**Hand-over after the visit: two-wheel robot car chassis**

The customer is a consumer brand in hobby electronics. It wants a two-wheel robot car chassis, sold as a kit to schools and beginners and made for it under contract. Users build it at home and add their own controller, motor driver and sensors.

**Volume and price:** 20,000 kits a year. It is a cheap product, and cost decides between options that both work.

**Use**
- Hard, flat indoor floors.
- Carries 0.5 kg on top at 0.25 m/s or more.
- Turns on the spot between walls 180 mm apart.
- Children will hold it against a wall with the power on. The drives must survive that for a few seconds.

**Limits**
- Footprint within 160 x 160 mm, height within 110 mm with cells fitted.
- Under 360 g without cells.
- At least 200 cm² of flat surface for battery, boards and sensors, counted after holes. Bare circuit boards will lie on it.

**Power:** 3 V from two AA cells (up to 14.5 x 50.5 mm), with an on/off switch. The drives may take 2.2 W together in continuous running.

**Must fit**
- Common hobby wheels and drive units: output shaft 5.4 mm with two flats 3.7 mm apart, 37 mm from tip to tip; two M3 holes 17.5 mm apart, 20 mm behind the shaft.
- Common fork light sensors, 14 x 6.5 mm with a 5 mm gap, to measure travel. One pulse per 12 mm or finer.
- M3 fixings for the user's boards, whose hole patterns vary.

**Assembly:** cross-point screwdriver, small spanner and soldering iron. No glue. Wheels and drives must be replaceable with the same tools.

**Maker:** a moulding and small-hardware shop that packs hobby kits. Its moulding presses take nothing over about 80 mm across. The brand changes board hole patterns from season to season, and no tool may be bought for that.

The designer's answer:

**1. What the floor and the user ask**

The kit weighs about 320 g, two cells 46 g and the payload 500 g, so the loaded weight is 0.866 x 9.81 = 8.5 N. With the load over the axle, each drive wheel carries 4.25 N. At 4% rolling drag, each wheel needs 8.5 x 0.04 x 0.0325 / 2 = 0.006 N·m. The hard case is a stalled wheel, which loads the gears with all the torque the motor has.

**2. Steer with two driven wheels**

A steered axle can't turn on the spot. Two wheels on one axle, each with its own motor, can. The wheels are 65 mm in diameter and 26 wide, and make the chassis 145 wide. Their outer corners sweep a circle of about 156 mm.

One caster would leave a payload ahead of the axle unsupported, so there is a caster at each end. With four supports and no springs, casters at floor level could lift the drive wheels. They therefore stand 1 mm high. I estimate that tyres and shaft bores give 0.5 mm at full load, so the tyres keep their grip. The chassis rests on one caster at a time and rocks slightly.

**3. Two round decks instead of one large one**

A single round deck at the 160 mm limit has 201 cm² before any hole is cut. Squared out, with its corners clipped to a 175 mm circle, it has about 226 cm², but slots and holes for boards take some 23 of that and leave almost no margin. Two 135 mm decks give about 120 and 103 cm² after holes.

The lower deck is cut in to 87 mm wide between the wheels. The upper one stays round above them, on four 30 mm posts. Posts of 45 mm would bring the cells' tops to 111 mm.

The decks are 3 mm acrylic, which insulates bare boards. In 5 mm they would add 53 g and break the mass limit. Aluminium would short the boards. At mid-span the upper deck's slots and centre hole leave 41 mm of width. With 4.9 N between posts 79 mm apart, the stress is (4.9 x 79 / 4) / (41 x 3² / 6) = 1.6 MPa. Even tripled at a slot's end, that is low for acrylic, which breaks at about 70.

**4. Gear the motor down 1:48**

A size 130 motor turns at about 4,300 rpm on 3 V and stalls at about 2.5 mN·m. Directly on the wheel it would push with 0.0025 / 0.0325 = 0.08 N, where 0.17 N is needed. At 1:120 the wheel would do only 0.12 m/s.

At 1:48 the wheel turns at 90 rpm unloaded. Four stages do it: 9:18, 10:20, 8:24 and 8:32. The first is a crown gear, which turns the drive through a right angle so that the motor lies along the chassis. With 65% efficiency, stall torque is 2.5 x 48 x 0.65 = 78 mN·m, thirteen times the rolling need.

The last mesh carries 0.078 / 0.008 = 9.8 N. Over 3.2 mm of face at module 0.5, with a form factor of 0.38, that is 16 MPa in the pinion's teeth. The wheel's teeth, thinned for backlash, are 0.71 mm thick at the root and see 6 x 9.8 x 0.84 / (3.2 x 0.71²) = 31 MPa. Acetal yields at about 65, so it takes this for seconds, and runs well on steel pins.

**5. Let the gearbox carry its own wheel**

The output gear and its shaft are one acetal piece, running in plain holes of the ABS case. The tyre's middle is 27.5 mm from the gearbox's middle, and the two bearings are 18 apart. The outboard one carries 4.25 x (27.5 + 9) / 18 = 8.6 N on 2 mm of length, about 0.8 MPa. An outboard bearing would need a frame outside the wheel, so I accept the overhang.

**6. Hang the drives from the deck without a metal bracket**

Each gearbox is clamped between two acrylic T plates by two M3 x 30 screws. The T heads rest on the lower deck, one plate in a slot and one in an edge notch. The deck lies on the gearbox, so weight goes straight down. A bent metal bracket would be one more piece to tool. The upper nut clears the deck by 0.2 mm, so it can't spin while its screw is tightened. The outboard screw heads pass the wheel by 0.9 mm.

**7. Measure travel at the shaft's free end**

A disc with 20 slots sits on the inboard shaft end, under a cross-shaped window in the deck. One slot is 204 / 20 = 10.2 mm of travel. At 15.2 mm from the centre line, a 14 mm fork clears the gearbox by 0.4 mm. This leaves a 1.55 mm web between the window and the oval hole beside it, about half the sheet's thickness.

**8. Supply and wiring**

The battery tray stands on the upper deck. A two-pole slide switch hangs in a rear slot of that deck. Two stalled motors draw 2 A, which 26 AWG wire carries. The motor leads run between the discs, up through a 16.5 mm hole and back to the switch. Switched on like this, both wheels run ahead together. For steering, the user's driver is fed from the switch and takes over the motor leads.

**How each family is made**
- Decks and T plates: laser cut, so a new hole pattern is only a new file. The decks are too wide for the presses anyway.
- Gears (acetal), gearbox halves, rims and discs (ABS), tray and motor strap (PP), caster wheels (PA6): injection moulded. None is over 66 mm across, so the presses take them. This asks for draft and even walls. Sockets on the shaft grip by small crush ribs, so the whole bore needn't be exact.
- Tyres: natural rubber, moulded round a loose core ring and peeled off it.
- Caster plates, forks and cups: pressed from DC01 steel and zinc plated. Their rivets are cold headed.
- Bought: motors, balls, gear pins, tapping screws, M3 hardware, brass standoffs, contacts and switch.

**Order of assembly**
1. In the shop: close the greased gearboxes with motor and strap, push on the discs, and rivet the casters. Fit the tyres to the rims, and the contacts to the tray.
2. Screw the posts to the lower deck first, because the motors later cover the rear screws.
3. Hang the inboard T plate, offer up the gearmotor, add the outboard plate and clamp.
4. Fit eight 12 mm spacers, then the casters with nuts below.
5. Press on the wheels with the shaft's other end backed up.
6. Fit tray and switch to the upper deck, solder the leads, and close with four nuts.

To change a drive, pull its wheel, undo two screws and unsolder two leads.

**Check against the brief**
- 0.5 kg on top: met near the deck's middle, but not at its front or rear edge, where the chassis can tip. That stays open: the brand must be asked whether a marked middle will do, or the casters must move outward. The battery tray stands in that middle, so the load must bridge it or be shared between its two sides. When driving ahead, the front caster touches down 25.5 mm ahead of the axle, so the payload's centre must stay within 0.866 x 25.5 / 0.5 = 44 mm ahead of the axle, less a little for the drive wheels' grip. When backing up, the rear caster touches down 33.5 mm behind the axle, which allows about 50 mm, since the motors' own weight already lies behind the axle.
- 0.25 m/s loaded: met by calculation on a full 3 V, 0.28 m/s at 83 rpm; it slows as the cells run down, and any voltage lost in the user's driver slows it further. Below about 2.7 V at the motors it misses 0.25 m/s, so a low-loss driver must be specified, and the gearing changed too if the speed must hold on part-used cells.
- 3 V and 2.2 W: met, 2 x 0.37 A x 3 V = 2.2 W at 0.02 N·m per wheel.
- Held against a wall: teeth at 31 MPa of about 65; motor heating to be tested.
- Footprint: met, 145 wide and 140 long with the rear caster trailing outward.
- Turning between 180 mm walls: met, 156 mm.
- Height: met, 96 mm with cells.
- Mass: 320 g estimated; to be weighed.
- Flat surface: met, about 220 cm².
- Pulse spacing: met, 10.2 mm.
- Shaft, mounting holes, sensor and cells: met, with a 5.4 mm shaft, flats 3.7 apart, 37 long; M3 holes 17.5 apart, 20 behind it; fork windows 14.5 x 7.5; cell bays 14.6 x 54.9.
- M3 board fixings: met by 3.2 mm slots in the upper deck.
- Tools, no glue, replaceable drives: met. The upper deck stays tied to the motors by its leads.
- Flat floors: met, but nothing is sprung, so a bump can lift a drive wheel.
- Wear of the plain shaft holes: to be tested.
- Cost: not costed; prices at 20,000 a year must be worked out before release.

design.py (build123d, millimetres) builds the pieces and their assembly, and ends with product, the parts list, where each made piece names the folder of its shop programs. Its other words: bodies: what moves as one, the first standing still; joins: how the copies of a body hold; joints: a tree, each at 0 in the pose drawn; flexible: thin and springy; stops: copies that meet at the end of a range; couples: gears, screws, belts and cables; rolls: how it runs on the floor; cables: drawn only; order: each copy with the way it comes from, and how far; show: about six seconds of the product at work; set: formed after fitting; along: threaded on before the wire is fixed; carries: the load of its use; yearly: how many are made in a year; spec: the ratings, loads, sizes and flows of such a product; drives: what moves each axis; tools: tool points with their payload. Part 1 of 2:

FILE: design.py
"""Round double-deck two-wheel robot chassis. The axle lies along x, and the front is -y."""

from functools import cache
from math import acos, atan2, cos, degrees, hypot, pi, radians, sin, sqrt, tan

from build123d import *


# Fasteners
M3, M3_PITCH, M3_TAP_DRILL, M3_HOLE = 3, 0.5, 2.5, 3.2
NUT_FLATS, NUT_H = 5.5, 2.4
HEAD_D, HEAD_H = 5.5, 1.2  # thin flat heads with a cross recess
DECK_SCREW_L, MOTOR_SCREW_L, TRAY_SCREW_L = 10, 30, 8
PILLAR_FLATS, POST_L, SPACER_L, STUD_L = 4.7, 30, 12, 6  # stock M3 standoffs
PILLAR_THREAD_L, PILLAR_HOLE_L = 8, 9
RELIEF_D, RELIEF_W = 2.3, 1.1  # thread relief under the stud
PILLAR_CHAMFER = 0.3

# Levels
SHEET = 3
WHEEL_D, WHEEL_W = 65, 26
AXLE_Z = WHEEL_D / 2
# The gearbox's seam carries the lower deck. That clears the upper motor nut's flat by 0.2, and keeps it from spinning as its screw goes in
BOX_H = 23.4
LOWER_Z = AXLE_Z + BOX_H / 2
POST_Z = LOWER_Z + SHEET
UPPER_Z = POST_Z + POST_L
TOP_Z = UPPER_Z + SHEET
CASTER_Z = LOWER_Z - SPACER_L

# Lower deck; lists of holes give the right half
DECK_D = 135
POST_X, POST_Y = 32.5, 39.5
WAIST_X, WAIST_Y, EAR_SLOPE, EAR_R = 43.5, 36, 7, 3
CABLE_HOLE_D, CABLE_HOLE_Y = 16.5, -17.5
OVAL_X, OVAL_L, OVAL_W = 4, 4.8, 3.8  # they leave a web of half the sheet to the windows
DISC_X = 15.2
DISC_WINDOW, SENSOR_WINDOW = (7, 19.5), (14.5, 7.5)  # for an ITR9608 fork, 14 x 6.5 with a gap of 5
SPARE_D = 3
SPARE_HOLES = [(0, -63.5), (0, -53.5), (14.7, -62.8), (19, -53.7), (22.5, -58.8), (32.5, -54), (41.5, -47.7),
               (8, 50.5), (22, 51.5), (23, 58), (33, 53.5), (42.5, 47)]

# Upper deck; slots are (x from, x to, y)
CENTRE_HOLE_D, SLOT_W, REAR_SLOT_Y = 20, 3.2, 45
SLOTS = [(19, 52, 33), (15, 57, 19.5), (20, 57, 9.5), (20, 57, -1.5), (20, 57, -15), (20, 57, -25),
         (-52, -29, 32), (-57, -15, 19.5), (-57, -20, 9.5), (-57, -20, -1.5), (-57, -29, -15), (-57, -20, -25),
         (-21, 21, REAR_SLOT_Y), (-21, 21, -40), (-20.5, 20.5, -55), (-20.5, 20.5, -61),
         (13, 21.5, 60), (-21.5, -13, 60), (31.5, 36.5, -53.5), (-36.5, -31.5, -53.5)]
BOARD_HOLES = [(25.5, 26.5), (-20, 33), (-24.5, 31), (-23, -16.5)]

# T bracket
STEM_W, STEM_L, STEM_R = 11.5, 27.5, 2
T_HEAD_W, T_HEAD_H, T_HEAD_R = 16, 3.5, 1.5
BRACKET_HOLE_D, BRACKET_SLOT_L, BRACKET_PLAY = 3.5, 4.8, 0.3

# TT gearbox, in its own frame: x from the output shaft toward the motor, z inboard along the shaft
BOX_X, BOX_W, BOX_NOSE, BOX_END, BOX_NOSE_R = 32, 18.8, -11.4, 25.8, 4
BOX_WALL, BOX_FLOOR, BOX_DRAFT = 1.3, 1.4, 1.5
NECK_D, NECK_W, NECK_END = 22.5, 17.2, 36
TAB_L, TAB_W, TAB_T, TAB_HOLE_D = 4.5, 5, 3, 2
NUB_X, NUB_D, NUB_H = 10.5, 4, 2
LUG_X, LUG_L, LUG_W, LUG_H = 30.5, 4, 5, 1.6
COLLAR_D, COLLAR_H = 7.6, 0.6
MOUNT_X, MOUNT_PITCH, MOUNT_BOSS_D = 20, 17.5, 5.4
CASE_SCREW_X, CASE_SCREW_PITCH = 23, 12.4
CASE_SCREW_D, CASE_SCREW_L, CASE_SCREW_HEAD_D, CASE_SCREW_HEAD_H = 1.7, 12, 3.2, 1.4
CASE_BOSS_D, CASE_PILOT_D, CASE_PILOT_L, CASE_SCREW_SUNK = 4, 1.35, 6, 2.4
PEG_X, PEG_PITCH, PEG_D, PEG_H, PEG_BOSS_D = -7.8, 15.6, 1.5, 2, 3.4
RUNNING_PLAY = 0.2

# Gear train, 1:48; the stages are (pinion teeth, wheel teeth)
STAGES = [(9, 18), (10, 20), (8, 24), (8, 32)]
MODULE, PRESSURE_ANGLE, SHIFT, ADDENDUM, DEDENDUM = 0.5, radians(20), 0.3, 0.95, 1.35
BACKLASH, ROOT_ROUND = 0.15, 0.25  # all backlash comes off the wheels; the gaps are round to that height
GEAR_PLAY, CENTRES_OPEN = 0.15, 0.05  # the idlers' pins stand that much apart, so that the bores' play can't wedge the teeth
CROWN_X, SECOND_BEARING = 18.4, 146.5  # the crown's pin, and the direction from it to the second pin
CROWN_BACK, CROWN_TOP, CROWN_TEETH_R = -4.2, 0.5, (4.4, 5.2)
# Gears that pass over each other lie 0.6 or more apart, which covers their end play and tilt
SECOND_LEVELS, THIRD_LEVELS, OUTPUT_LEVELS = (-1.2, 0.4, 3.4), (1.1, 3.2, 7.1), (3.8, 7)
PIN_D, PIN_L, PIN_SEAT_D, PIN_BOSS_D, END_PLAY = 1.2, 10, 1.25, 3, 0.15
PINION_X, PINION_L, PINION_BORE = 22, 2.6, 1.98
SHAFT_D, SHAFT_FLATS, SHAFT_L, SHAFT_CORE_D = 5.4, 3.7, 37, 2  # the TT motor's output shaft
SHAFT_BODY_D, WHEEL_SHOULDER, DISC_SHOULDER = 6.4, 10.2, 12.3
SOCKET_PLAY, LEAD_IN, DRAFT = 0.1, 0.3, 0.6
CRUSH_FIT, CRUSH_RIB_D, CRUSH_RIB_PITCH = 0.1, 1, 2  # two ribs on each flat of a socket

# Size 130 motor, in its own frame: the shaft along +z from the front face
MOTOR_X, MOTOR_D, MOTOR_FLATS, MOTOR_L, CAN_L = 26, 20, 15, 24.5, 19
MOTOR_BOSS_D, MOTOR_BOSS_H, REAR_BOSS_H, MOTOR_SHAFT_D = 6, 1.2, 1.8, 2
CAN_T, CAP_T, BUSH_D, BUSH_L, ROTOR_PLAY = 0.5, 1, 4, 1.7, 0.1
KNURL_D, KNURL_RIDGES = 2.2, 8  # the shaft's end is knurled for the pinion
MAGNET_BORE, MAGNET_TOP, MAGNET_L, MAGNET_GAP, CLIP_WIRE_D = 13.6, -3, 12, 9, 0.6
CORE_D, CORE_TOP, CORE_L, POLES, POLE_W, COIL_T = 13, -5, 8, 3, 2, 1.8
COMMUTATOR_D, COMMUTATOR_TOP, COMMUTATOR_L = 3.6, -17, 5.5
BRUSH_X, BRUSH_Z, BRUSH_W, BRUSH_T, BRUSH_PRELOAD, TAG_Y = 5.5, -21, 2, 0.2, 0.15, 10.5
STRAP_T, STRAP_W, STRAP_EYE_W, STRAP_R, STRAP_START, STRAP_EYE_END = 1, 8, 10.5, 3, 28, 38

# Encoder disc
DISC_D, DISC_T, DISC_HUB_D, DISC_SLOTS, DISC_SLOT_R, DISC_SLOT_W = 25, 3, 8, 20, (7.5, 11), 1.3

# Drive wheel, in its own frame: z outboard from the middle of the tyre
WHEEL_X, WHEEL_TURN = 59.5, 19
RIM_D, RIM_SEAT_D, RIM_FLANGE, RIM_BORE_D, RIM_LIP_D, RIM_LEDGE_D = 51.5, 48.8, 1.4, 46.2, 45.4, 41.6
LEDGE_Z, WEB_Z, STAR_Z = 10, 8.4, 12.4
SPOKES, SPOKE_TIP_W, SPOKE_EDGE_R, STAR_ROOT_R, STAR_FILLET = 5, 5.6, 0.7, 10, 3
DISH_D, DISH_DEPTH, HUB_D = 15.5, 2.2, 8.6
PIP_R, PIP_BEARING, PIP_D, PIP_H = 3.5, radians(-100), 3, 0.7  # off centre in the dish
RIB_T, RIB_H = 1.3, (3, 8)  # behind each spoke, at hub and rim
CROWN_R, SHOULDER_R, TREAD_DEPTH, TREAD_PITCHES = 55, 2.2, 0.7, 28
TYRE_WALL, BEAD_W, TYRE_STRETCH = 1.7, 2.2, 1.9  # the beads are moulded that much under their seat
RIDGE_W = 1.8  # a ridge round the rim carries the hollow tyre's crown, so that 4.2 N squash it 0.25
SHOULDER_RING = (29.7, 12.5, 0.25)  # the fine ring where the tread ends: radius, level and height
# Blocks of one half of a pitch: (from, to) across the tread, and where each side's middle lies along it
TREAD_BLOCKS, BLOCK_L = [(0.7, 3.1, 0.5, 1.8), (4.4, 7, 2, 1.6), (8.3, 11.8, 1.4, 1.1)], 5.5

# Caster, in its own frame: z up the swivel from the top of the plate, the wheel trailing toward -y
FRONT_CASTER_Y, REAR_CASTER_Y, FRONT_SWIVEL, REAR_SWIVEL = -38.5, 46.5, -10, 180
CASTER_HOLES, CASTER_HOLE_D = (28.4, 23), 3.6
PLATE_L, PLATE_W, PLATE_R, PLATE_WAIST, CASTER_T = 36.5, 31, 4, 1.3, 1
DISH_R, TROUGH_Z, SEAT_Z, RACE_SLOPE, PRESS_R = 13.8, -1, -2.2, radians(30), 1.6
RACE_R, BALL_D, BALLS, BALL_Z, GROOVE_R = 9, 3, 16, -2.8, 1.6
FORK_Z, FORK_R, FORK_W, FORK_EDGE_R, FORK_BLEND_R, FORK_BROW, SKIRT_H = -3.7, 12.5, 17.5, 2, 3, 12.8, 3.5
LEG_SLOPES, SWEEP_R = (35, 17), 12
TRAIL, EYE_R, CASTER_LIFT = 13, 3.8, 1  # the casters stand high: fully loaded, tyres and shaft bores give only 0.5
ROLLER_D, ROLLER_W, ROLLER_CROWN, ROLLER_EDGE_R, ROLLER_HUB_D, ROLLER_HUB_W, ROLLER_BORE = 25, 13, 1.5, 1, 8.5, 15, 4.2
ROLLER_GROOVE_D, ROLLER_WEB = (11, 17.6), 2.8  # one side is cored out to mould the wheel
ROLLER_Z = ROLLER_D / 2 + CASTER_LIFT - CASTER_Z
RIVET_D, RIVET_HOLE_D, RIVET_HEAD_D, RIVET_HEAD_H, RIVET_HOLLOW_D = 4, 4.1, 6.4, 1.2, 2.6
KINGPIN_D, KINGPIN_HEAD_D, CUP_D, CUP_T, CUP_H, SWIVEL_PLAY = 6, 8.5, 13.5, 0.8, 1.1, 0.3

# Holder for two AA cells (IEC R6, 14.5 x 50.5 at most), in its own frame: z up from the deck
TRAY_Y, TRAY_W, TRAY_L, TRAY_H, TRAY_CORNER_R = 2.5, 32, 57.5, 13, 5
TRAY_FLOOR, TRAY_END_T, TRAY_SIDE_T = 1.3, 1.3, 0.9
CELL_D, CRADLE_D, CELL_PITCH = 14.5, 14.6, 15.3
CELL_X = CELL_PITCH / 2
CELL_Z = TRAY_FLOOR + CELL_D / 2
NOTCH_L, NOTCH_Z, WING_Z, WING_R, SLIT_W, SLIT_Z = 19, 5.5, 13.4, 3, 1.3, 6.5
# Between the divider's top and the wings' tips 13 is left, so that the thinnest cell (13.5) snaps in too
DIVIDER_L, DIVIDER_Z, DIVIDER_T, DIVIDER_FOOT_W, DIVIDER_FOOT_Z = 26, 11, 0.75, 1.9, 6
TROUGH_HOLE_D, TROUGH_SINK_D = 2.6, 4
TRAY_SCREWS = [(0, -17), (0, 17)]  # between the cells, through two holes of the upper deck
EYELET_D, EYELET_BORE, EYELET_FLANGE_D, EYELET_Z = 2.6, 2, 4.6, 7.8
LEAD_D, LEAD_HOLE_D, LEAD_HOLE_X, LEAD_HOLE_Z = 1.1, 2.2, 2.8, 2.8
LEAD_BEND_R, TAG_REACH, TAG_TURN = 3.5, 4, 35
LEAD_SLOT_L, LEAD_SLOT_Y = 8, -24.6  # through the floor and the upper deck, ahead of the front screw
WIRE_D, SPRING_R, SPRING_L, SPRING_TURNS = 0.6, (4.6, 2.4), 9, 4

# Two-pole slide switch, which hangs in the upper deck's rear slot behind the holder; its z is 0 at the deck's underside
SWITCH_X, SWITCH_SIZE, SWITCH_TRAVEL = -8, (15, 7.5, 7.5), 3.5
SWITCH_PITCH, SWITCH_EAR_T, SWITCH_COLLAR_D, SWITCH_COLLAR_H = 21, 0.8, 4.6, 2
KNOB_SIZE, KNOB_SUNK = (3.5, 2.8, 6.5), 2
TERMINAL_SIZE, TERMINAL_PITCH, TERMINAL_ROWS, TERMINAL_HOLE_D = (2.4, 0.5, 4), 4.5, 4, 1.4

FROM_BASE = (Align.CENTER, Align.CENTER, Align.MIN)
FROM_TOP = (Align.CENTER, Align.CENTER, Align.MAX)
SIDES = (1, -1)


def polar(radius, angle):
    return radius * cos(angle), radius * sin(angle)


def outline(corners, plane=Plane.XY):
    """A closed sketch through corners (x, y); a third number rounds that corner."""
    with BuildSketch(plane) as sketch:
        with BuildLine():
            Polyline([corner[:2] for corner in corners], close=True)
        make_face()
        for x, y, *radius in corners:
            if radius:
                fillet(sketch.vertices().sort_by_distance((x, y, 0))[0], radius[0])
    return sketch.sketch


def turned(corners):
    """A round body about z, from the corners (radius, z) of its section."""
    with BuildPart() as body:
        revolve(outline(corners, Plane.XZ), Axis.Z)
    return body.part


def drafted(diameter, start, end, angle=1.0):
    """A boss or a core pin along z, which has its diameter at its free end and widens toward start."""
    wide = diameter / 2 + abs(end - start) * tan(radians(angle))
    return turned([(0, start), (wide, start), (diameter / 2, end), (0, end)])


def two_flats(diameter, flats, z=0.0):
    with BuildSketch(Plane.XY.offset(z)) as sketch:
        Circle(diameter / 2)
        Rectangle(diameter + 1, flats, mode=Mode.INTERSECT)
    return sketch.sketch


def shaft_socket(z, depth):
    """The socket for the TT shaft, from its chamfered mouth at z up to z + depth. Its walls are free, and only its ribs grip."""
    diameter, flats = SHAFT_D + SOCKET_PLAY, SHAFT_FLATS + SOCKET_PLAY
    crest, slim = (SHAFT_FLATS - CRUSH_FIT) / 2, 2 * depth * tan(radians(DRAFT))
    rib = SOCKET_PLAY + CRUSH_FIT
    with BuildPart() as socket:
        loft([two_flats(diameter, flats, z), two_flats(diameter - slim, flats - slim, z + depth)])
        with Locations((0, 0, z)):
            with GridLocations(CRUSH_RIB_PITCH, 2 * crest + CRUSH_RIB_D, 2, 2):
                Cone(CRUSH_RIB_D / 2, (CRUSH_RIB_D + slim) / 2, depth, align=FROM_BASE, mode=Mode.SUBTRACT)
        loft([two_flats(diameter + 2 * LEAD_IN, flats + 2 * LEAD_IN, z),
              two_flats(diameter - 2 * rib, flats - 2 * rib, z + LEAD_IN + rib)])
    return socket.part


# ---------------------------------------------------------------- decks and brackets

POSTS = [(x * POST_X, y * POST_Y) for y in (-1, 1) for x in SIDES]
CASTER_CORNERS = [(x * CASTER_HOLES[0] / 2, y * CASTER_HOLES[1] / 2) for y in (-1, 1) for x in SIDES]
SPACERS = [(x, middle + y) for middle in (FRONT_CASTER_Y, REAR_CASTER_Y) for x, y in CASTER_CORNERS]
BRACKET_OFFSET = (BOX_W + SHEET) / 2


def make_lower_deck():
    reach = DECK_D / 2
    ear_y = WAIST_Y + (reach - WAIST_X) * tan(radians(EAR_SLOPE))
    with BuildPart() as deck:
        with BuildSketch() as plan:
            Circle(DECK_D / 2)
            for side in SIDES:
                bay = [(side * WAIST_X, -WAIST_Y), (side * reach, -ear_y), (side * reach, ear_y), (side * WAIST_X, WAIST_Y)]
                add(outline(bay), mode=Mode.SUBTRACT)
            fillet(plan.vertices().filter_by(lambda v: WAIST_X + 1 < abs(v.X) < reach - 1), EAR_R)
            with Locations((0, CABLE_HOLE_Y)):
                Circle(CABLE_HOLE_D / 2, mode=Mode.SUBTRACT)
            with Locations(*POSTS, *SPACERS):
                Circle(M3_HOLE / 2, mode=Mode.SUBTRACT)
            with Locations(*sorted({(side * x, y) for x, y in SPARE_HOLES for side in SIDES})):
                Circle(SPARE_D / 2, mode=Mode.SUBTRACT)
            with GridLocations(2 * OVAL_X, 0, 2, 1):
                SlotOverall(OVAL_L, OVAL_W, mode=Mode.SUBTRACT)
            # Cross windows for the encoder discs and their fork sensors
            with GridLocations(2 * DISC_X, 0, 2, 1):
                Rectangle(*DISC_WINDOW, mode=Mode.SUBTRACT)
                Rectangle(*SENSOR_WINDOW, mode=Mode.SUBTRACT)
            # A slot and an edge notch for each pair of brackets
            with Locations(*[(side * BOX_X, MOUNT_X) for side in SIDES]):
                with GridLocations(2 * BRACKET_OFFSET, 0, 2, 1):
                    Rectangle(SHEET + BRACKET_PLAY, STEM_W + BRACKET_PLAY, mode=Mode.SUBTRACT)
        extrude(amount=SHEET)
    return deck.part


def make_upper_deck():
    with BuildPart() as deck:
        with BuildSketch():
            Circle(DECK_D / 2)
            Circle(CENTRE_HOLE_D / 2, mode=Mode.SUBTRACT)
            for start, end, y in SLOTS:
                with Locations(((start + end) / 2, y)):
                    SlotOverall(end - start, SLOT_W, mode=Mode.SUBTRACT)
            with Locations(*POSTS, *BOARD_HOLES, *[(x, TRAY_Y + y) for x, y in TRAY_SCREWS]):
                Circle(M3_HOLE / 2, mode=Mode.SUBTRACT)
            with Locations((0, TRAY_Y + LEAD_SLOT_Y)):
                SlotOverall(LEAD_SLOT_L, SLOT_W, mode=Mode.SUBTRACT)
        extrude(amount=SHEET)
    return deck.part


def make_motor_bracket():
    """The underside of the head, at y = 0, hangs on the lower deck."""
    half = [(STEM_W / 2, -STEM_L, STEM_R), (STEM_W / 2, 0), (T_HEAD_W / 2, 0), (T_HEAD_W / 2, T_HEAD_H, T_HEAD_R)]
    with BuildPart() as bracket:
        with BuildSketch():
            add(outline(half + [(-x, *rest) for x, *rest in reversed(half)]))
            with Locations((0, AXLE_Z + MOUNT_PITCH / 2 - POST_Z)):
                SlotOverall(BRACKET_SLOT_L, BRACKET_HOLE_D, rotation=90, mode=Mode.SUBTRACT)
            with Locations((0, AXLE_Z - MOUNT_PITCH / 2 - POST_Z)):
                Circle(BRACKET_HOLE_D / 2, mode=Mode.SUBTRACT)
        extrude(amount=SHEET)
    return bracket.part


# ---------------------------------------------------------------- gear train

def centre_distance(stage):
    """The last stage stands at its true centres, since its own load parts it."""
    return MODULE * sum(STAGES[stage]) / 2 + (CENTRES_OPEN if stage < len(STAGES) - 1 else 0)


CROWN_AT = Vector(CROWN_X, 0)
SECOND_AT = CROWN_AT + Vector(polar(centre_distance(1), radians(SECOND_BEARING)))
THIRD_AT = Vector(polar(centre_distance(3), atan2(SECOND_AT.Y, SECOND_AT.X) - acos(
    (SECOND_AT.length ** 2 + centre_distance(3) ** 2 - centre_distance(2) ** 2) / (2 * SECOND_AT.length * centre_distance(3)))))
FLOOR_Z = BOX_W / 2 - BOX_FLOOR
# Each idler: its pin's place, its lower and upper face, and the foot of its pin
IDLERS = [(CROWN_AT, CROWN_BACK, CROWN_TOP, -6.8), (SECOND_AT, SECOND_LEVELS[0], SECOND_LEVELS[2], -3.9),
          (THIRD_AT, THIRD_LEVELS[0], THIRD_LEVELS[2], -1.6)]


def tooth_half_angle(teeth, shift, radius):
    """Half the angle that an involute tooth fills at that radius; the wheels, whose shift is negative, are thinned."""
    pitch_r = MODULE * teeth / 2
    thickness = MODULE * (pi / 2 + 2 * shift * tan(PRESSURE_ANGLE)) - (BACKLASH if shift < 0 else 0)
    slope = acos(min(pitch_r * cos(PRESSURE_ANGLE) / radius, 1))
    return thickness / (2 * pitch_r) + tan(PRESSURE_ANGLE) - PRESSURE_ANGLE - tan(slope) + slope


def gear_outline(teeth, shift, z):
    """Involute teeth with round roots, the first one on +x."""
    pitch_r = MODULE * teeth / 2
    root, tip = pitch_r - MODULE * (DEDENDUM - shift), pitch_r + MODULE * (ADDENDUM + shift)
    heel = root + ROOT_ROUND
    foot = max(pitch_r * cos(PRESSURE_ANGLE), heel + 0.05)
    radii = (heel, foot, (foot + tip) / 2, tip)
    with BuildSketch(Plane.XY.offset(z)) as gear:
        with BuildLine():
            for k in range(teeth):
                middle = 2 * pi * k / teeth
                rising, falling, following = (
                    [polar(r, angle + way * tooth_half_angle(teeth, shift, r)) for r in radii]
                    for angle, way in ((middle, -1), (middle, 1), (middle + 2 * pi / teeth, -1)))
                for flank in (rising, falling):
                    Line(flank[:2])
                    ThreePointArc(flank[1:])
                Line(rising[-1], falling[-1])
                ThreePointArc(falling[0], polar(root, middle + pi / teeth), following[0])
        make_face()
    return gear.sketch


CROWN_ROOT_Z = -MODULE * (STAGES[0][0] / 2 + SHIFT + DEDENDUM)
CROWN_TIP_Z = -MODULE * (STAGES[0][0] / 2 + SHIFT - ADDENDUM)


def crown_tooth_section(radius):
    """At each radius a crown tooth is the rack that the motor pinion rolls on there."""
    pinion, crown = STAGES[0]
    rolling_r = radius * pinion / crown
    slope = tan(acos(MODULE * pinion / 2 * cos(PRESSURE_ANGLE) / rolling_r))
    half = rolling_r * (pi / pinion - tooth_half_angle(pinion, SHIFT, rolling_r)) - BACKLASH / 2
    flank = [(half - (z + rolling_r) * slope, z) for z in (CROWN_ROOT_Z, CROWN_TIP_Z)]
    return outline(flank + [(-y, z) for y, z in reversed(flank)], Plane.YZ.offset(radius))


def make_motor_pinion():
    with BuildPart() as pinion:
        extrude(gear_outline(STAGES[0][0], SHIFT, 0), PINION_L)
        bore = PINION_BORE / 2
        add(turned([(0, 0), (bore + 0.2, 0), (bore, LEAD_IN), (bore, PINION_L), (0, PINION_L)]), mode=Mode.SUBTRACT)
    return pinion.part


def make_crown_gear():
    with BuildPart() as tooth:
        loft([crown_tooth_section(radius) for radius in CROWN_TEETH_R])
    with BuildPart() as gear:
        add(drafted(2 * CROWN_TEETH_R[1] + 0.2, CROWN_ROOT_Z, CROWN_BACK))
        with PolarLocations(0, STAGES[0][1]):
            add(tooth.part)
        extrude(gear_outline(STAGES[1][0], SHIFT, CROWN_ROOT_Z), CROWN_TOP - CROWN_ROOT_Z, dir=(0, 0, 1))
        Hole((PIN_D + GEAR_PLAY) / 2)
    return gear.part


def compound_gear(stage, levels):
    """The wheel of that stage, with the next stage's pinion on top."""
    bottom, step, top = levels
    with BuildPart() as gear:
        extrude(gear_outline(STAGES[stage][1], -SHIFT, bottom), step - bottom, dir=(0, 0, 1))
        extrude(gear_outline(STAGES[stage + 1][0], SHIFT, step), top - step, dir=(0, 0, 1))
        Hole((PIN_D + GEAR_PLAY) / 2)
    return gear.part


def make_second_gear():
    return compound_gear(1, SECOND_LEVELS)


def make_third_gear():
    return compound_gear(2, THIRD_LEVELS)


def make_output_gear():
    """The last wheel, in one piece with the two-flat shaft."""
    bottom, top = OUTPUT_LEVELS
    thrust = FLOOR_Z - END_PLAY
    with BuildPart() as gear:
        extrude(gear_outline(STAGES[3][1], -SHIFT, bottom), top - bottom, dir=(0, 0, 1))
        for way, face, shoulder in ((-1, bottom, WHEEL_SHOULDER), (1, top, DISC_SHOULDER)):
            add(drafted(SHAFT_BODY_D, face, way * thrust, DRAFT))
            add(drafted(SHAFT_D, way * thrust, way * shoulder, DRAFT))
            # The two-flat end has draft and a lead-in
            slim = 2 * (SHAFT_L / 2 - LEAD_IN - shoulder) * tan(radians(DRAFT))
            sections = ((0, shoulder), (slim, SHAFT_L / 2 - LEAD_IN), (slim + 2 * LEAD_IN, SHAFT_L / 2))
            loft([two_flats(SHAFT_D - less, SHAFT_FLATS - less, way * z) for less, z in sections], ruled=True)
        for way in SIDES:
            add(drafted(SHAFT_CORE_D - 0.3, way * SHAFT_L / 2, 0, DRAFT), mode=Mode.SUBTRACT)
    return gear.part


def meshed(angle, teeth, at, mate_teeth, mate_at):
    """The angle at which the mate's teeth fall into those of a gear that stands at angle."""
    line = degrees(atan2((mate_at - at).Y, (mate_at - at).X))
    return line + 180 + 180 / mate_teeth - (angle - line) * teeth / mate_teeth


THIRD_TURN = meshed(WHEEL_TURN, STAGES[3][1], Vector(), STAGES[3][0], THIRD_AT)
SECOND_TURN = meshed(THIRD_TURN, STAGES[2][1], THIRD_AT, STAGES[2][0], SECOND_AT)
CROWN_TURN = meshed(SECOND_TURN, STAGES[1][1], SECOND_AT, STAGES[1][0], CROWN_AT)
ROTOR_TURN = -90 + 180 / STAGES[0][0] - CROWN_TURN * STAGES[0][1] / STAGES[0][0]


# ---------------------------------------------------------------- gearbox

MOUNTS = [(MOUNT_X, side * MOUNT_PITCH / 2) for side in SIDES]
CASE_SCREWS = [(CASE_SCREW_X, side * CASE_SCREW_PITCH / 2) for side in SIDES]
PEGS = [(PEG_X, side * PEG_PITCH / 2) for side in SIDES]
CASE_SCREW_Z = BOX_W / 2 - CASE_SCREW_SUNK


def box_plan(inset, end):
    half, radius = BOX_H / 2 - inset, BOX_NOSE_R - inset
    return outline([(BOX_NOSE + inset, -half, radius), (end, -half), (end, half), (BOX_NOSE + inset, half, radius)])


def gear_room_plan():
    """The room for the gears, with its corners filled for the pegs, the mounting holes and the screws."""
    nose, wall, back = BOX_NOSE + BOX_WALL, BOX_H / 2 - BOX_WALL, MOTOR_X - BOX_WALL
    peg, mount, boss = PEG_BOSS_D / 2, MOUNT_BOSS_D / 2, CASE_BOSS_D / 2
    peg_y, mount_y, boss_y = PEG_PITCH / 2 - peg, MOUNT_PITCH / 2 - mount, CASE_SCREW_PITCH / 2 - boss
    half = [(nose, peg_y), (PEG_X + peg, peg_y, peg), (PEG_X + peg, wall), (MOUNT_X - mount, wall), (MOUNT_X - mount, mount_y, mount),
            (CASE_SCREW_X - boss, mount_y), (CASE_SCREW_X - boss, boss_y, boss - 0.2), (back, boss_y)]
    return outline([(x, -y, *rest) for x, y, *rest in half] + half[::-1])


def half_barrel(diameter, width, start, end):
    """The upper half of a two-flat barrel along x, with draft on its ends."""
    with BuildPart() as barrel:
        with BuildSketch():
            with Locations(((start + end) / 2, 0)):
                Rectangle(end - start, 2 * diameter)
        extrude(amount=width / 2, taper=DRAFT)
        with BuildSketch(Plane.YZ):
            Circle(diameter / 2)
        extrude(amount=end + 1, mode=Mode.INTERSECT)
    return barrel.part


def motor_seat():
    """The room for the motor's can and its front boss, open at the end of the neck."""
    with BuildPart() as seat:
        add(half_barrel(MOTOR_D + 0.1, MOTOR_FLATS + 0.1, MOTOR_X - 0.1, NECK_END + 2))
        add(half_barrel(MOTOR_BOSS_D + RUNNING_PLAY, BOX_W, MOTOR_X - 2, MOTOR_X + 1))
    return seat.part


@cache
def gearbox_half():
    """What both halves share, above the seam."""
    with BuildPart() as half:
        extrude(box_plan(0, BOX_END), BOX_W / 2, taper=BOX_DRAFT)
        fillet(half.faces().sort_by(Axis.Z)[-1].edges(), 0.6)
        add(half_barrel(NECK_D, NECK_W, BOX_END - 1, NECK_END))
        with BuildSketch():
            with Locations((BOX_NOSE + 0.5, 0)):
                Rectangle(TAB_L + 0.5, TAB_W, align=(Align.MAX, Align.CENTER))
            with Locations((BOX_NOSE - TAB_L / 2, 0)):
                Circle(TAB_HOLE_D / 2, mode=Mode.SUBTRACT)
        extrude(amount=TAB_T / 2)
        # The strap rides up the lug's ramp and drops behind it
        top = NECK_W / 2 + LUG_H
        lug = [(LUG_X, NECK_W / 2), (LUG_X + LUG_L, NECK_W / 2), (LUG_X + 1.2, top), (LUG_X, top)]
        extrude(outline(lug, Plane.XZ), LUG_W / 2, both=True)
        add(drafted(COLLAR_D, BOX_W / 2, BOX_W / 2 + COLLAR_H, 10))
        extrude(gear_room_plan(), FLOOR_Z, taper=BOX_DRAFT, mode=Mode.SUBTRACT)
        add(motor_seat(), mode=Mode.SUBTRACT)
        Hole((SHAFT_D + RUNNING_PLAY) / 2)
    return half.part


def pin_seat(mouth, floor):
    """A blind hole with a lead-in; each pin is trapped between two of them."""
    bore, throat = PIN_SEAT_D / 2, mouth + (LEAD_IN if floor > mouth else -LEAD_IN)
    return turned([(0, mouth), (bore + 0.2, mouth), (bore, throat), (bore, floor), (0, floor)])


def make_gearbox_case():
    """The outboard half, in which the train is laid."""
    with BuildPart() as case:
        add(gearbox_half().mirror(Plane.XY))
        for at, bottom, _, foot in IDLERS:
            with Locations(at):
                add(drafted(PIN_BOSS_D, -FLOOR_Z, bottom - END_PLAY, DRAFT))
                add(pin_seat(bottom - END_PLAY, foot), mode=Mode.SUBTRACT)
        with Locations(*PEGS):
            add(turned([(0, 0), (PEG_D / 2, 0), (PEG_D / 2, PEG_H - LEAD_IN), (PEG_D / 2 - 0.2, PEG_H), (0, PEG_H)]))
        with Locations(*CASE_SCREWS):
            Cylinder(CASE_PILOT_D / 2, CASE_PILOT_L, align=FROM_TOP, mode=Mode.SUBTRACT)
        with Locations(*MOUNTS):
            add(drafted(M3_HOLE, 0, -BOX_W / 2, DRAFT), mode=Mode.SUBTRACT)
    return case.part


def make_gearbox_cover():
    """The inboard half, with the locating nub and the screw heads."""
    with BuildPart() as cover:
        add(gearbox_half())
        with Locations((NUB_X, 0)):
            add(turned([(0, BOX_W / 2), (NUB_D / 2, BOX_W / 2), (NUB_D / 2 - 0.1, BOX_W / 2 + NUB_H, 0.5), (0, BOX_W / 2 + NUB_H)]))
        for at, _, top, foot in IDLERS:
            with Locations(at):
                add(drafted(PIN_BOSS_D, FLOOR_Z, top + END_PLAY, DRAFT))
                add(pin_seat(top + END_PLAY, foot + PIN_L + 2 * END_PLAY), mode=Mode.SUBTRACT)
        with Locations(*PEGS):
            Cylinder(PEG_D / 2 + 0.05, PEG_H + 0.5, align=FROM_BASE, mode=Mode.SUBTRACT)
        with Locations(*CASE_SCREWS):
            add(drafted(CASE_SCREW_HEAD_D + 1.8, FLOOR_Z, CASE_SCREW_Z - 1.2))
            add(drafted(CASE_SCREW_D + 0.2, 0, CASE_SCREW_Z, DRAFT), mode=Mode.SUBTRACT)
            add(drafted(CASE_SCREW_HEAD_D + 0.2, BOX_W / 2, CASE_SCREW_Z), mode=Mode.SUBTRACT)
        with Locations(*MOUNTS):
            add(drafted(M3_HOLE, 0, BOX_W / 2, DRAFT), mode=Mode.SUBTRACT)
    return cover.part


STRAP_BACK = MOTOR_X + MOTOR_L


def strap_body(grow):
    """The room inside the strap, grown all round; the legs open a little toward their eyes."""
    root = NECK_W / 2 + grow - 0.1
    tip, back = root + 0.3, STRAP_BACK + grow
    with BuildPart() as body:
        bow = [(STRAP_START, -tip), (back, -root, STRAP_R + grow), (back, root, STRAP_R + grow), (STRAP_START, tip)]
        extrude(outline(bow, Plane.XZ), 2 * STRAP_EYE_W, both=True)
    return body.part


def make_motor_strap():
    half = [(STRAP_START, STRAP_EYE_W / 2, 1.5), (STRAP_EYE_END - 1, STRAP_EYE_W / 2), (STRAP_EYE_END + 1, STRAP_W / 2),
            (STRAP_BACK + 2 * STRAP_T, STRAP_W / 2)]
    with BuildPart() as strap:
        add(strap_body(STRAP_T))
        add(strap_body(0), mode=Mode.SUBTRACT)
        with BuildSketch():
            add(outline(half + [(x, -y, *rest) for x, y, *rest in reversed(half)]))
            with Locations((LUG_X - RUNNING_PLAY, 0)):
                Rectangle(LUG_L + 1, LUG_W + 0.5, align=(Align.MIN, Align.CENTER), mode=Mode.SUBTRACT)
        extrude(amount=BOX_W, both=True, mode=Mode.INTERSECT)
        # An eye round the motor's rear boss
        with BuildSketch(Plane.YZ.offset(STRAP_BACK)):
            Circle(STRAP_EYE_W / 2)
        extrude(amount=STRAP_T)
        with BuildSketch(Plane.YZ.offset(STRAP_BACK)):
            Circle(MOTOR_BOSS_D / 2 + RUNNING_PLAY)
        extrude(amount=STRAP_T, mode=Mode.SUBTRACT)
    return strap.part


def make_encoder_disc():
    """Stands on its hub, which meets the shaft's shoulder."""
    hub = BOX_X - DISC_SHOULDER - DISC_X - DISC_T / 2
    top, (inner, outer) = hub + DISC_T, DISC_SLOT_R
    with BuildPart() as disc:
        add(turned([(0, 0), (DISC_HUB_D / 2, 0), (DISC_HUB_D / 2 + 0.1, hub), (DISC_D / 2, hub), (DISC_D / 2 - 0.1, top), (0, top)]))
        with BuildSketch(Plane.XY.offset(top)):
            with PolarLocations((inner + outer) / 2, DISC_SLOTS):
                Rectangle(outer - inner, DISC_SLOT_W)
        extrude(amount=-DISC_T, taper=1, mode=Mode.SUBTRACT)
        add(shaft_socket(0, top), mode=Mode.SUBTRACT)
    return disc.part


# ---------------------------------------------------------------- size 130 motor, bought as a unit

CAN_BORE, CAN_BORE_FLATS = MOTOR_D - 2 * CAN_T, MOTOR_FLATS - 2 * CAN_T
REAR_BUSH_Z = -MOTOR_L + CAP_T - BUSH_L


def make_motor_can():
    with BuildPart() as can:
        extrude(two_flats(MOTOR_D, MOTOR_FLATS), -CAN_L)
        fillet(can.faces().sort_by(Axis.Z)[-1].edges(), 0.6)
        Cylinder(MOTOR_BOSS_D / 2, MOTOR_BOSS_H, align=FROM_BASE)
        extrude(two_flats(CAN_BORE, CAN_BORE_FLATS, -CAN_T), -CAN_L, mode=Mode.SUBTRACT)
        Hole(BUSH_D / 2)
        # Notches that key the end cap
        with Locations((0, 0, -CAN_L)):
            Box(MOTOR_D, 3, 1.5, align=FROM_BASE, mode=Mode.SUBTRACT)
    return can.part


def make_motor_cap():
    with BuildPart() as cap:
        extrude(two_flats(MOTOR_D, MOTOR_FLATS, -CAN_L), CAN_L - MOTOR_L)
        fillet(cap.faces().sort_by(Axis.Z)[0].edges(), 2)
        extrude(two_flats(CAN_BORE, CAN_BORE_FLATS, -CAN_L), 1.5)
        with BuildSketch(Plane.XY.offset(-CAN_L)):
            Circle(MOTOR_D / 2)
            Rectangle(MOTOR_D, 3, mode=Mode.INTERSECT)
        extrude(amount=1.5)
        with Locations((0, 0, -MOTOR_L)):
            Cylinder(MOTOR_BOSS_D / 2, REAR_BOSS_H, align=FROM_TOP)
            # Grooves for the can's closing tabs
            with GridLocations(MOTOR_D, 0, 2, 1):
                Box(1.6, 2.4, MOTOR_L - CAN_L - 1, align=FROM_BASE, mode=Mode.SUBTRACT)
        extrude(two_flats(CAN_BORE - 3 * CAP_T, CAN_BORE_FLATS - 2 * CAP_T, CAP_T - MOTOR_L), MOTOR_L, mode=Mode.SUBTRACT)
        with Locations((0, 0, REAR_BUSH_Z)):
            Cylinder(BUSH_D / 2, BUSH_L, align=FROM_BASE, mode=Mode.SUBTRACT)
        Hole(MOTOR_SHAFT_D / 2 + RUNNING_PLAY)
        with Locations(*[(side * BRUSH_X, MOTOR_FLATS / 2, BRUSH_Z) for side in SIDES]):
            Box(BRUSH_T, 4, BRUSH_W, mode=Mode.SUBTRACT)
    return cap.part


def make_motor_bush():
    with BuildPart() as bush:
        Cylinder(BUSH_D / 2, BUSH_L, align=FROM_BASE)
        Hole(MOTOR_SHAFT_D / 2 + 0.02)
    return bush.part


def make_motor_magnet():
    with BuildPart() as magnet:
        with BuildSketch(Plane.XY.offset(MAGNET_TOP)):
            add(two_flats(CAN_BORE, CAN_BORE_FLATS))
            Circle(MAGNET_BORE / 2, mode=Mode.SUBTRACT)
            with Locations((MAGNET_GAP / 2, 0)):
                Rectangle(MOTOR_D, MOTOR_D, align=(Align.MIN, Align.CENTER), mode=Mode.INTERSECT)
        extrude(amount=-MAGNET_L)
    return magnet.part


def make_magnet_clip():
    """A wire U on the can's flat wall, which spreads the magnets."""
    x, y, bow = (MAGNET_GAP - CLIP_WIRE_D) / 2, (CAN_BORE_FLATS - CLIP_WIRE_D) / 2, MAGNET_TOP + 1.5
    with BuildPart() as clip:
        with BuildLine() as wire:
            FilletPolyline((-x, y, MAGNET_TOP - MAGNET_L), (-x, y, bow), (x, y, bow), (x, y, MAGNET_TOP - MAGNET_L), radius=2)
        with BuildSketch(Plane(wire.line @ 0, z_dir=wire.line % 0)):
            Circle(CLIP_WIRE_D / 2)
        sweep(path=wire.line)
    return clip.part


def make_motor_brush():
    """A leaf on the commutator, whose other end is the solder tag."""
    face = COMMUTATOR_D / 2 - BRUSH_PRELOAD
    near, far = BRUSH_X - BRUSH_T / 2, BRUSH_X + BRUSH_T / 2
    leaf = [(face, -2), (face + BRUSH_T, -2), (face + BRUSH_T, 0.9), (far, 4), (far, TAG_Y), (near, TAG_Y), (near, 4.1), (face, 1)]
    with BuildPart() as brush:
        extrude(outline(leaf), BRUSH_W / 2, both=True)
    return brush.part


def make_motor_rotor():
    """Shaft, thrust collars, the laminated three-pole core and the knurl."""
    shaft, front, back = MOTOR_SHAFT_D / 2, -CAN_T - ROTOR_PLAY, REAR_BUSH_Z + BUSH_L + ROTOR_PLAY
    end, tip = -MOTOR_L - REAR_BOSS_H, MOTOR_X - PINION_X
    with BuildPart() as rotor:
        add(turned([(0, end), (shaft, end), (shaft, back), (1.6, back), (1.6, COMMUTATOR_TOP - COMMUTATOR_L),
                    (shaft, COMMUTATOR_TOP - COMMUTATOR_L), (shaft, CORE_TOP), (1.6, CORE_TOP), (1.6, front), (shaft, front),
                    (shaft, tip - 0.2), (shaft - 0.2, tip), (0, tip)]))
        with BuildSketch(Plane.XY.offset(CORE_TOP)):
            Circle(CORE_D / 2)
            Circle(CORE_D / 2 - 1, mode=Mode.SUBTRACT)
            with PolarLocations(CORE_D / 2, POLES, 180 / POLES):
                Rectangle(4, 2, mode=Mode.SUBTRACT)
            with PolarLocations(CORE_D / 4, POLES):
                Rectangle(CORE_D / 2 - 1, POLE_W)
            Circle(2)
        extrude(amount=-CORE_L)
        with BuildSketch(Plane.XY.offset(tip - LEAD_IN)):
            with PolarLocations(KNURL_D / 2 - 0.25, KNURL_RIDGES):
                RegularPolygon(0.25, 4)
        extrude(amount=2 * LEAD_IN - PINION_L)
    return rotor.part


def make_motor_winding():
    with BuildPart() as coil:
        with BuildSketch(Plane.YZ.offset(2.1)):
            with Locations((0, CORE_TOP - CORE_L / 2)):
                RectangleRounded(POLE_W + 2 * COIL_T, CORE_L + 2 * COIL_T, COIL_T)
                Rectangle(POLE_W, CORE_L, mode=Mode.SUBTRACT)
        extrude(amount=2.6)
    return coil.part


def make_motor_commutator():
    with BuildPart() as commutator:
        with Locations((0, 0, COMMUTATOR_TOP)):
            Cylinder(COMMUTATOR_D / 2, COMMUTATOR_L, align=FROM_TOP)
            with PolarLocations(COMMUTATOR_D / 2, POLES, 180 / POLES):
                Box(0.6, 0.3, COMMUTATOR_L, align=FROM_TOP, mode=Mode.SUBTRACT)
            # A riser from each segment to its winding
            with PolarLocations(2.5, POLES):
                Box(2, 1, 0.4, align=FROM_TOP)
            with PolarLocations(3.3, POLES):
                Box(0.4, 1, CORE_TOP - CORE_L - COIL_T - COMMUTATOR_TOP, align=FROM_BASE)
            Hole(MOTOR_SHAFT_D / 2)
    return commutator.part


# ---------------------------------------------------------------- drive wheel

HUB_END = BOX_X + WHEEL_SHOULDER - WHEEL_X
FLANGE_Z = WHEEL_W / 2 - RIM_FLANGE
DISH_Z = STAR_Z - DISH_DEPTH
RIDGE_R = WHEEL_D / 2 - TREAD_DEPTH - TYRE_WALL


def make_rim():
    side, flange, seat, lip, ledge = WHEEL_W / 2, RIM_D / 2, RIM_SEAT_D / 2, RIM_LIP_D / 2, RIM_LEDGE_D / 2
    with BuildPart() as star:
        corners = []
        for k in range(SPOKES):
            middle, spread = 2 * pi * k / SPOKES, SPOKE_TIP_W / 2 / lip
            corners += [polar(lip, middle - spread), polar(lip, middle + spread), (*polar(STAR_ROOT_R, middle + pi / SPOKES), STAR_FILLET)]
        extrude(outline(corners, Plane.XY.offset(WEB_Z)), STAR_Z - WEB_Z)
        draft(star.faces().filter_by(Axis.Z, reverse=True), Plane.XY.offset(WEB_Z), 3)
        fillet(star.faces().sort_by(Axis.Z)[-1].edges(), SPOKE_EDGE_R)
        # The spokes fall away to the ledge, and the middle is dished
        add(turned([(0, WEB_Z), (lip, WEB_Z), (lip - 0.5, LEDGE_Z - 0.3), (ledge - 0.3, STAR_Z - 0.7, 2), (ledge - 5, STAR_Z + 0.1),
                    (0, STAR_Z + 0.1)]), mode=Mode.INTERSECT)
        add(turned([(0, DISH_Z), (DISH_D / 2 - 0.6, DISH_Z, 1), (DISH_D / 2, STAR_Z + 0.02, 0.6),
                    (DISH_D / 2 + 1, STAR_Z + 0.02), (0, STAR_Z + 1)]), mode=Mode.SUBTRACT)
    with BuildPart() as rib:
        with BuildSketch(Plane.XY.offset(WEB_Z)):
            with Locations((HUB_D / 2 - 0.5, 0)):
                Rectangle(seat - HUB_D / 2, RIB_T, align=(Align.MIN, Align.CENTER))
        extrude(amount=-RIB_H[1] - 1, taper=DRAFT)
        low, high = (WEB_Z - height for height in RIB_H)
        add(turned([(0, WEB_Z), (seat, WEB_Z), (seat, high), (STAR_ROOT_R, low), (0, low)]), mode=Mode.INTERSECT)
    with BuildPart() as rim:
        add(turned([(RIM_BORE_D / 2, -side, 0.4), (flange, -side, 0.4), (flange, -FLANGE_Z), (seat, -FLANGE_Z), (seat, FLANGE_Z),
                    (flange, FLANGE_Z), (flange, side, 0.5), (lip, side, 0.6), (lip - 0.2, LEDGE_Z), (ledge, LEDGE_Z, 0.4),
                    (ledge - 0.1, WEB_Z), (lip, WEB_Z)]))
        half = RIDGE_W / 2
        add(turned([(seat - 0.5, -half - 0.1), (RIDGE_R, -half, LEAD_IN), (RIDGE_R, half, LEAD_IN), (seat - 0.5, half + 0.1)]))
        add(star.part)
        with PolarLocations(0, SPOKES):
            add(rib.part)
        with Locations(polar(PIP_R, PIP_BEARING)):
            add(drafted(PIP_D - 0.8, DISH_Z, DISH_Z + PIP_H, 30))
        add(drafted(HUB_D, WEB_Z, HUB_END, DRAFT))
        # The socket runs on past the shaft, to keep the hub's wall even
        add(shaft_socket(HUB_END, WEB_Z - HUB_END), mode=Mode.SUBTRACT)
    return rim.part


def tyre_ring(depth, width, shoulder, inner):
    """A ring whose crown lies that deep under the tread."""
    crown, side = WHEEL_D / 2 - depth, width / 2
    edge = WHEEL_D / 2 - CROWN_R + sqrt((CROWN_R - depth) ** 2 - side ** 2)
    with BuildPart() as ring:
        with BuildSketch(Plane.XZ):
            with BuildLine():
                ThreePointArc((edge, -side), (crown, 0), (edge, side))
                Polyline((edge, side), (inner, side), (inner, -side), (edge, -side))
            make_face()
        revolve(axis=Axis.Z)
        fillet(ring.edges().filter_by(GeomType.CIRCLE).filter_by(lambda e: abs(e.radius - edge) < 0.01), shoulder)
    return ring.part


def tyre_hollow():
    # The air room between the beads
    bead = FLANGE_Z - BEAD_W
    with BuildPart() as hollow:
        add(tyre_ring(TREAD_DEPTH + TYRE_WALL, WHEEL_W - 2 * TYRE_WALL, 1, RIM_D / 2 + 1.2))
        Cylinder(RIM_D / 2 + 1.5, 2 * bead)
    return hollow.part


@cache
def make_tyre():
    with BuildPart() as blocks:
        for way in SIDES:
            for start, end, near, far in TREAD_BLOCKS:
                block = [(near - BLOCK_L / 2, start), (near + BLOCK_L / 2, start), (far + BLOCK_L / 2, end), (far - BLOCK_L / 2, end)]
                extrude(outline([(way * y, way * z) for y, z in block], Plane.YZ.offset(RIM_D / 2)), WHEEL_D / 2, dir=(1, 0, 0))
        add(tyre_ring(0, WHEEL_W, SHOULDER_R, RIM_D / 2 + 1), mode=Mode.INTERSECT)
    with BuildPart() as tyre:
        add(tyre_ring(TREAD_DEPTH, WHEEL_W, SHOULDER_R, (RIM_SEAT_D - TYRE_STRETCH) / 2))
        with PolarLocations(0, TREAD_PITCHES):
            add(blocks.part)
        ring_r, ring_z, ring_h = SHOULDER_RING
        with Locations((0, 0, ring_z), (0, 0, -ring_z)):
            Torus(ring_r, ring_h)
        add(tyre_hollow(), mode=Mode.SUBTRACT)
        # Rebates for the rim's flanges
        for way in SIDES:
            floor, side = way * FLANGE_Z, way * WHEEL_W / 2
            add(turned([(0, floor), (RIM_D / 2, floor), (RIM_D / 2 + 0.5, side), (0, side)]), mode=Mode.SUBTRACT)
    return tyre.part


# ---------------------------------------------------------------- caster

def other_face(corners, thickness):
    """The underside of a pressed section, whose upper face runs outward through corners."""
    points = [Vector(corner[:2]) for corner in corners]
    ways = [(b - a).normalized() for a, b in zip(points, points[1:])]
    moved = []
    for point, corner, before, after in zip(points, corners, [ways[0], *ways], [*ways, ways[-1]]):
        normal = Vector((before + after).Y, -(before + after).X)
        spot = point + normal * (thickness / (1 + before.dot(after)))
        change = thickness if before.cross(after).Z > 0 else -thickness
        moved.append((spot.X, spot.Y, *[radius + change for radius in corner[2:]]))
    return moved


def under(corners, bottom):
    """All that lies under a round pressed face, down to bottom."""
    return turned([*corners, (corners[-1][0], bottom), (0, bottom)])


RIDGE_Z = BALL_Z + BALL_D / 2 - GROOVE_R + (GROOVE_R + CASTER_T) / cos(RACE_SLOPE)
PLATE_FACE = [(0, SEAT_Z), (RACE_R - (RIDGE_Z - SEAT_Z) / tan(RACE_SLOPE), SEAT_Z, PRESS_R), (RACE_R, RIDGE_Z, GROOVE_R + CASTER_T),
              (RACE_R + (RIDGE_Z - TROUGH_Z) / tan(RACE_SLOPE), TROUGH_Z, PRESS_R),
              (DISH_R + TROUGH_Z / tan(RACE_SLOPE), TROUGH_Z, PRESS_R), (DISH_R, 0, PRESS_R + CASTER_T), (PLATE_L, 0)]
VALLEY_Z = BALL_Z - BALL_D / 2 + GROOVE_R - GROOVE_R / cos(RACE_SLOPE)
VALLEY_W = (FORK_Z - VALLEY_Z) / tan(RACE_SLOPE)
FORK_FACE = [(0, FORK_Z), (RACE_R - VALLEY_W, FORK_Z, PRESS_R), (RACE_R, VALLEY_Z, GROOVE_R),
             (RACE_R + VALLEY_W, FORK_Z, PRESS_R), (PLATE_L, FORK_Z)]
CUP_Z = FORK_Z - CASTER_T - SWIVEL_PLAY
CUP_FACE = [(0, CUP_Z), (KINGPIN_HEAD_D / 2 + 1, CUP_Z, CUP_T + 0.8), (CUP_D / 2 - 0.3, CUP_Z - CUP_H, 0.8), (CUP_D, CUP_Z - CUP_H)]


def plate_plan():
    """Straight long sides, waisted ends and round corners."""
    x, y = PLATE_L / 2, PLATE_W / 2
    with BuildSketch() as plan:
        with BuildLine():
            for side in SIDES:
                Line((-x - PLATE_WAIST, side * y), (x + PLATE_WAIST, side * y))
                ThreePointArc((side * (x + PLATE_WAIST), -y), (side * (x - PLATE_WAIST), 0), (side * (x + PLATE_WAIST), y))
        make_face()
        fillet(plan.vertices(), PLATE_R)
    return plan.sketch


def make_caster_plate():
    with BuildPart() as plate:
        add(under(PLATE_FACE, -10))
        add(under(other_face(PLATE_FACE, CASTER_T), -10), mode=Mode.SUBTRACT)
        extrude(plate_plan(), 10, both=True, mode=Mode.INTERSECT)
        Hole(RIVET_HOLE_D / 2)
        with Locations(*CASTER_CORNERS):
            Hole(CASTER_HOLE_D / 2)
    return plate.part


def fork_form(inset):
    """The drawn form of the fork: its outside, or with the sheet's thickness as inset, its inside."""
    bottom = ROLLER_Z - 2 * EYE_R
    with BuildPart() as form:
        with BuildSketch(Plane.XY.offset(bottom)) as plan:
            with Locations(Rot(0, 0, -90)):
                Circle(FORK_R - inset)
            Rectangle(FORK_W - 2 * inset, 2 * TRAIL, align=(Align.CENTER, Align.MAX))
            fillet(plan.vertices().filter_by(lambda v: -FORK_R < v.Y < -1), FORK_BLEND_R + inset)
        extrude(amount=FORK_Z - inset - bottom)
        fillet(form.edges().group_by(Axis.Z)[-1].sort_by(Axis.Y)[1:], FORK_EDGE_R - inset)
        face = other_face(FORK_FACE, inset)
        add(turned([*face, (PLATE_L, 0), (0, 0)]), mode=Mode.SUBTRACT)
    return form.part

def make_caster_fork():
    skirt, brow, sole = FORK_Z - SKIRT_H, FORK_Z - FORK_EDGE_R, ROLLER_Z - EYE_R
    with BuildPart() as fork:
        add(fork_form(0))
        add(fork_form(CASTER_T), mode=Mode.SUBTRACT)
        # From the side, the skirt sweeps down into the legs
        heel, toe = (way * (EYE_R + 0.1) * tan(radians(45 - way * slope / 2)) - TRAIL for way, slope in zip(SIDES, LEG_SLOPES))
        side = [(FORK_R + 1, 0), (FORK_R + 1, skirt), (0, skirt, SWEEP_R), (heel, sole, EYE_R), (toe, sole, EYE_R),
                (-FORK_BROW, brow), (-FORK_BROW, 0)]
        extrude(outline(side, Plane.YZ), FORK_R + 1, both=True, mode=Mode.INTERSECT)
        # The brow is round between the legs
        with BuildSketch(Plane.XY.offset(FORK_Z)):
            Circle(hypot(FORK_BROW, FORK_W / 2 - FORK_EDGE_R))
            with Locations((0, -FORK_BROW)):
                Rectangle(FORK_W, FORK_W, align=(Align.CENTER, Align.MAX), mode=Mode.INTERSECT)
        extrude(amount=-CASTER_T)
        Hole((KINGPIN_D + RUNNING_PLAY) / 2)
        with BuildSketch(Plane.YZ):
            with Locations((-TRAIL, ROLLER_Z)):
                Circle(RIVET_HOLE_D / 2)
        extrude(amount=FORK_R, both=True, mode=Mode.SUBTRACT)
    return fork.part


def make_caster_cup():
    """Lies between the centre rivet's head and the fork, and takes the fork's tilt."""
    with BuildPart() as cup:
        add(under(CUP_FACE, -10))
        add(under(other_face(CUP_FACE, CUP_T), -10), mode=Mode.SUBTRACT)
        Cylinder(CUP_D / 2, 20, mode=Mode.INTERSECT)
        Hole((KINGPIN_D + RUNNING_PLAY) / 2)
    return cup.part


KINGPIN_SEAT = CUP_Z - CUP_T
KINGPIN_BODY = [(0, KINGPIN_SEAT - RIVET_HEAD_H), (KINGPIN_HEAD_D / 2, KINGPIN_SEAT - RIVET_HEAD_H, 0.5),
                (KINGPIN_HEAD_D / 2, KINGPIN_SEAT), (KINGPIN_D / 2, KINGPIN_SEAT), (KINGPIN_D / 2, SEAT_Z - CASTER_T),
                (RIVET_D / 2, SEAT_Z - CASTER_T)]
AXLE_BODY = [(0, -FORK_W / 2 - RIVET_HEAD_H), (RIVET_HEAD_D / 2, -FORK_W / 2 - RIVET_HEAD_H, 0.8),
             (RIVET_HEAD_D / 2, -FORK_W / 2), (RIVET_D / 2, -FORK_W / 2)]


def make_centre_rivet():
    """Its shoulder stops against the plate, and its tail is upset over it."""
    top = SEAT_Z + RIVET_HEAD_H
    with BuildPart() as rivet:
        add(turned([*KINGPIN_BODY, (RIVET_D / 2, SEAT_Z), (KINGPIN_D / 2 + 0.2, SEAT_Z), (KINGPIN_D / 2 + 0.2, top, 0.7), (0, top)]))
    return rivet.part


def make_axle_rivet():
    """Its hollow end is rolled over the fork's leg."""
    face, top = FORK_W / 2, FORK_W / 2 + RIVET_HEAD_H
    with BuildPart() as rivet:
        add(turned([*AXLE_BODY, (RIVET_D / 2, face), (RIVET_HEAD_D / 2, face), (RIVET_HEAD_D / 2, top, 0.8),
                    (RIVET_HOLLOW_D / 2 + 0.6, top, 0.6), (RIVET_HOLLOW_D / 2, face), (RIVET_HOLLOW_D / 2, face - 0.5), (0, face - 1)]))
    return rivet.part


def make_caster_wheel():
    """A crowned tread, and a hub that keeps its sides off the fork. The rivet enters from -z, the cored side."""
    outer, edge, bore = ROLLER_D / 2, ROLLER_D / 2 - ROLLER_CROWN, ROLLER_BORE / 2
    with BuildPart() as wheel:
        with BuildSketch(Plane.XZ) as section:
            with BuildLine():
                ThreePointArc((edge, -ROLLER_W / 2), (outer, 0), (edge, ROLLER_W / 2))
                Polyline((edge, ROLLER_W / 2), (0, ROLLER_W / 2), (0, -ROLLER_W / 2), (edge, -ROLLER_W / 2))
            make_face()
            fillet(section.vertices().group_by(Axis.X)[-1], ROLLER_EDGE_R)
        revolve(axis=Axis.Z)
        Cylinder(ROLLER_HUB_D / 2, ROLLER_HUB_W)
        near, far = (diameter / 2 for diameter in ROLLER_GROOVE_D)
        mouth, floor = -ROLLER_W / 2, ROLLER_W / 2 - ROLLER_WEB
        add(turned([(near, mouth), (far, mouth), (far - 0.2, floor, 1), (near + 0.2, floor, 1)]), mode=Mode.SUBTRACT)
        # The bore widens from the middle with its draft, and has a lead-in
        end = ROLLER_HUB_W / 2
        wide = bore + end * tan(radians(DRAFT))
        add(turned([(0, -end), (wide + LEAD_IN, -end), (wide, LEAD_IN - end), (bore, 0), (wide, end), (0, end)]), mode=Mode.SUBTRACT)
    return wheel.part


# ---------------------------------------------------------------- battery holder

TRAY_INNER_Y = TRAY_L / 2 - TRAY_END_T
WING_Y = (NOTCH_L / 2, TRAY_INNER_Y - SLIT_W)
WING_REACH = CELL_X + sqrt(CRADLE_D ** 2 / 4 - (WING_Z - CELL_Z) ** 2)
EYELETS = [(side * CELL_X, EYELET_Z) for side in SIDES]
LEAD_HOLES = [(side * LEAD_HOLE_X, LEAD_HOLE_Z) for side in SIDES]


def wing_cores():
    """The room under the four wings, which is open through the floor."""
    wall = CELL_X + CRADLE_D / 2
    with BuildPart() as cores:
        with BuildSketch(Plane.XZ):
            with Locations((CELL_X, CELL_Z)):
                Circle(CRADLE_D / 2)
            add(outline([(CELL_X, 0), (wall + 0.1, 0), (wall, CELL_Z), (CELL_X, CELL_Z)]))
        extrude(amount=TRAY_L / 2, both=True)
        with BuildPart(mode=Mode.INTERSECT):
            with BuildSketch():
                with Locations(*[(WING_REACH - 1, way * sum(WING_Y) / 2) for way in SIDES]):
                    Rectangle(5, WING_Y[1] - WING_Y[0] + 0.6, align=(Align.MIN, Align.CENTER))
            extrude(amount=WING_Z + 0.5, taper=DRAFT)
        mirror(about=Plane.YZ)
    return cores.part


def end_wall():
    half = TRAY_W / 2
    with BuildPart() as end:
        face = [(-half, 0), (half, 0), (half - 0.2, TRAY_H, TRAY_CORNER_R), (-half + 0.2, TRAY_H, TRAY_CORNER_R)]
        extrude(outline(face, Plane.XZ), TRAY_L / 2, dir=(0, 1, 0))
        edge = [(TRAY_INNER_Y - 0.1, 0), (TRAY_L / 2, 0), (TRAY_L / 2 - 0.15, TRAY_H), (TRAY_INNER_Y + 0.05, TRAY_H)]
        extrude(outline(edge, Plane.YZ), TRAY_W, both=True, mode=Mode.INTERSECT)
    return end.part


def divider():
    """The rib between the cells, which holds each of them under its wings."""
    top, waist, foot = DIVIDER_T / 2, DIVIDER_T / 2 + (DIVIDER_Z - DIVIDER_FOOT_Z) * tan(radians(DRAFT)), DIVIDER_FOOT_W / 2
    with BuildPart() as rib:
        half = [(foot, TRAY_FLOOR), (waist, DIVIDER_FOOT_Z), (top, DIVIDER_Z)]
        extrude(outline(half + [(-x, z) for x, z in reversed(half)], Plane.XZ), DIVIDER_L, both=True)
        half = [(DIVIDER_L / 2, TRAY_FLOOR), (DIVIDER_L / 2 - 1, DIVIDER_Z, WING_R)]
        extrude(outline(half + [(-y, *rest) for y, *rest in reversed(half)], Plane.YZ), DIVIDER_FOOT_W, both=True, mode=Mode.INTERSECT)
    return rib.part
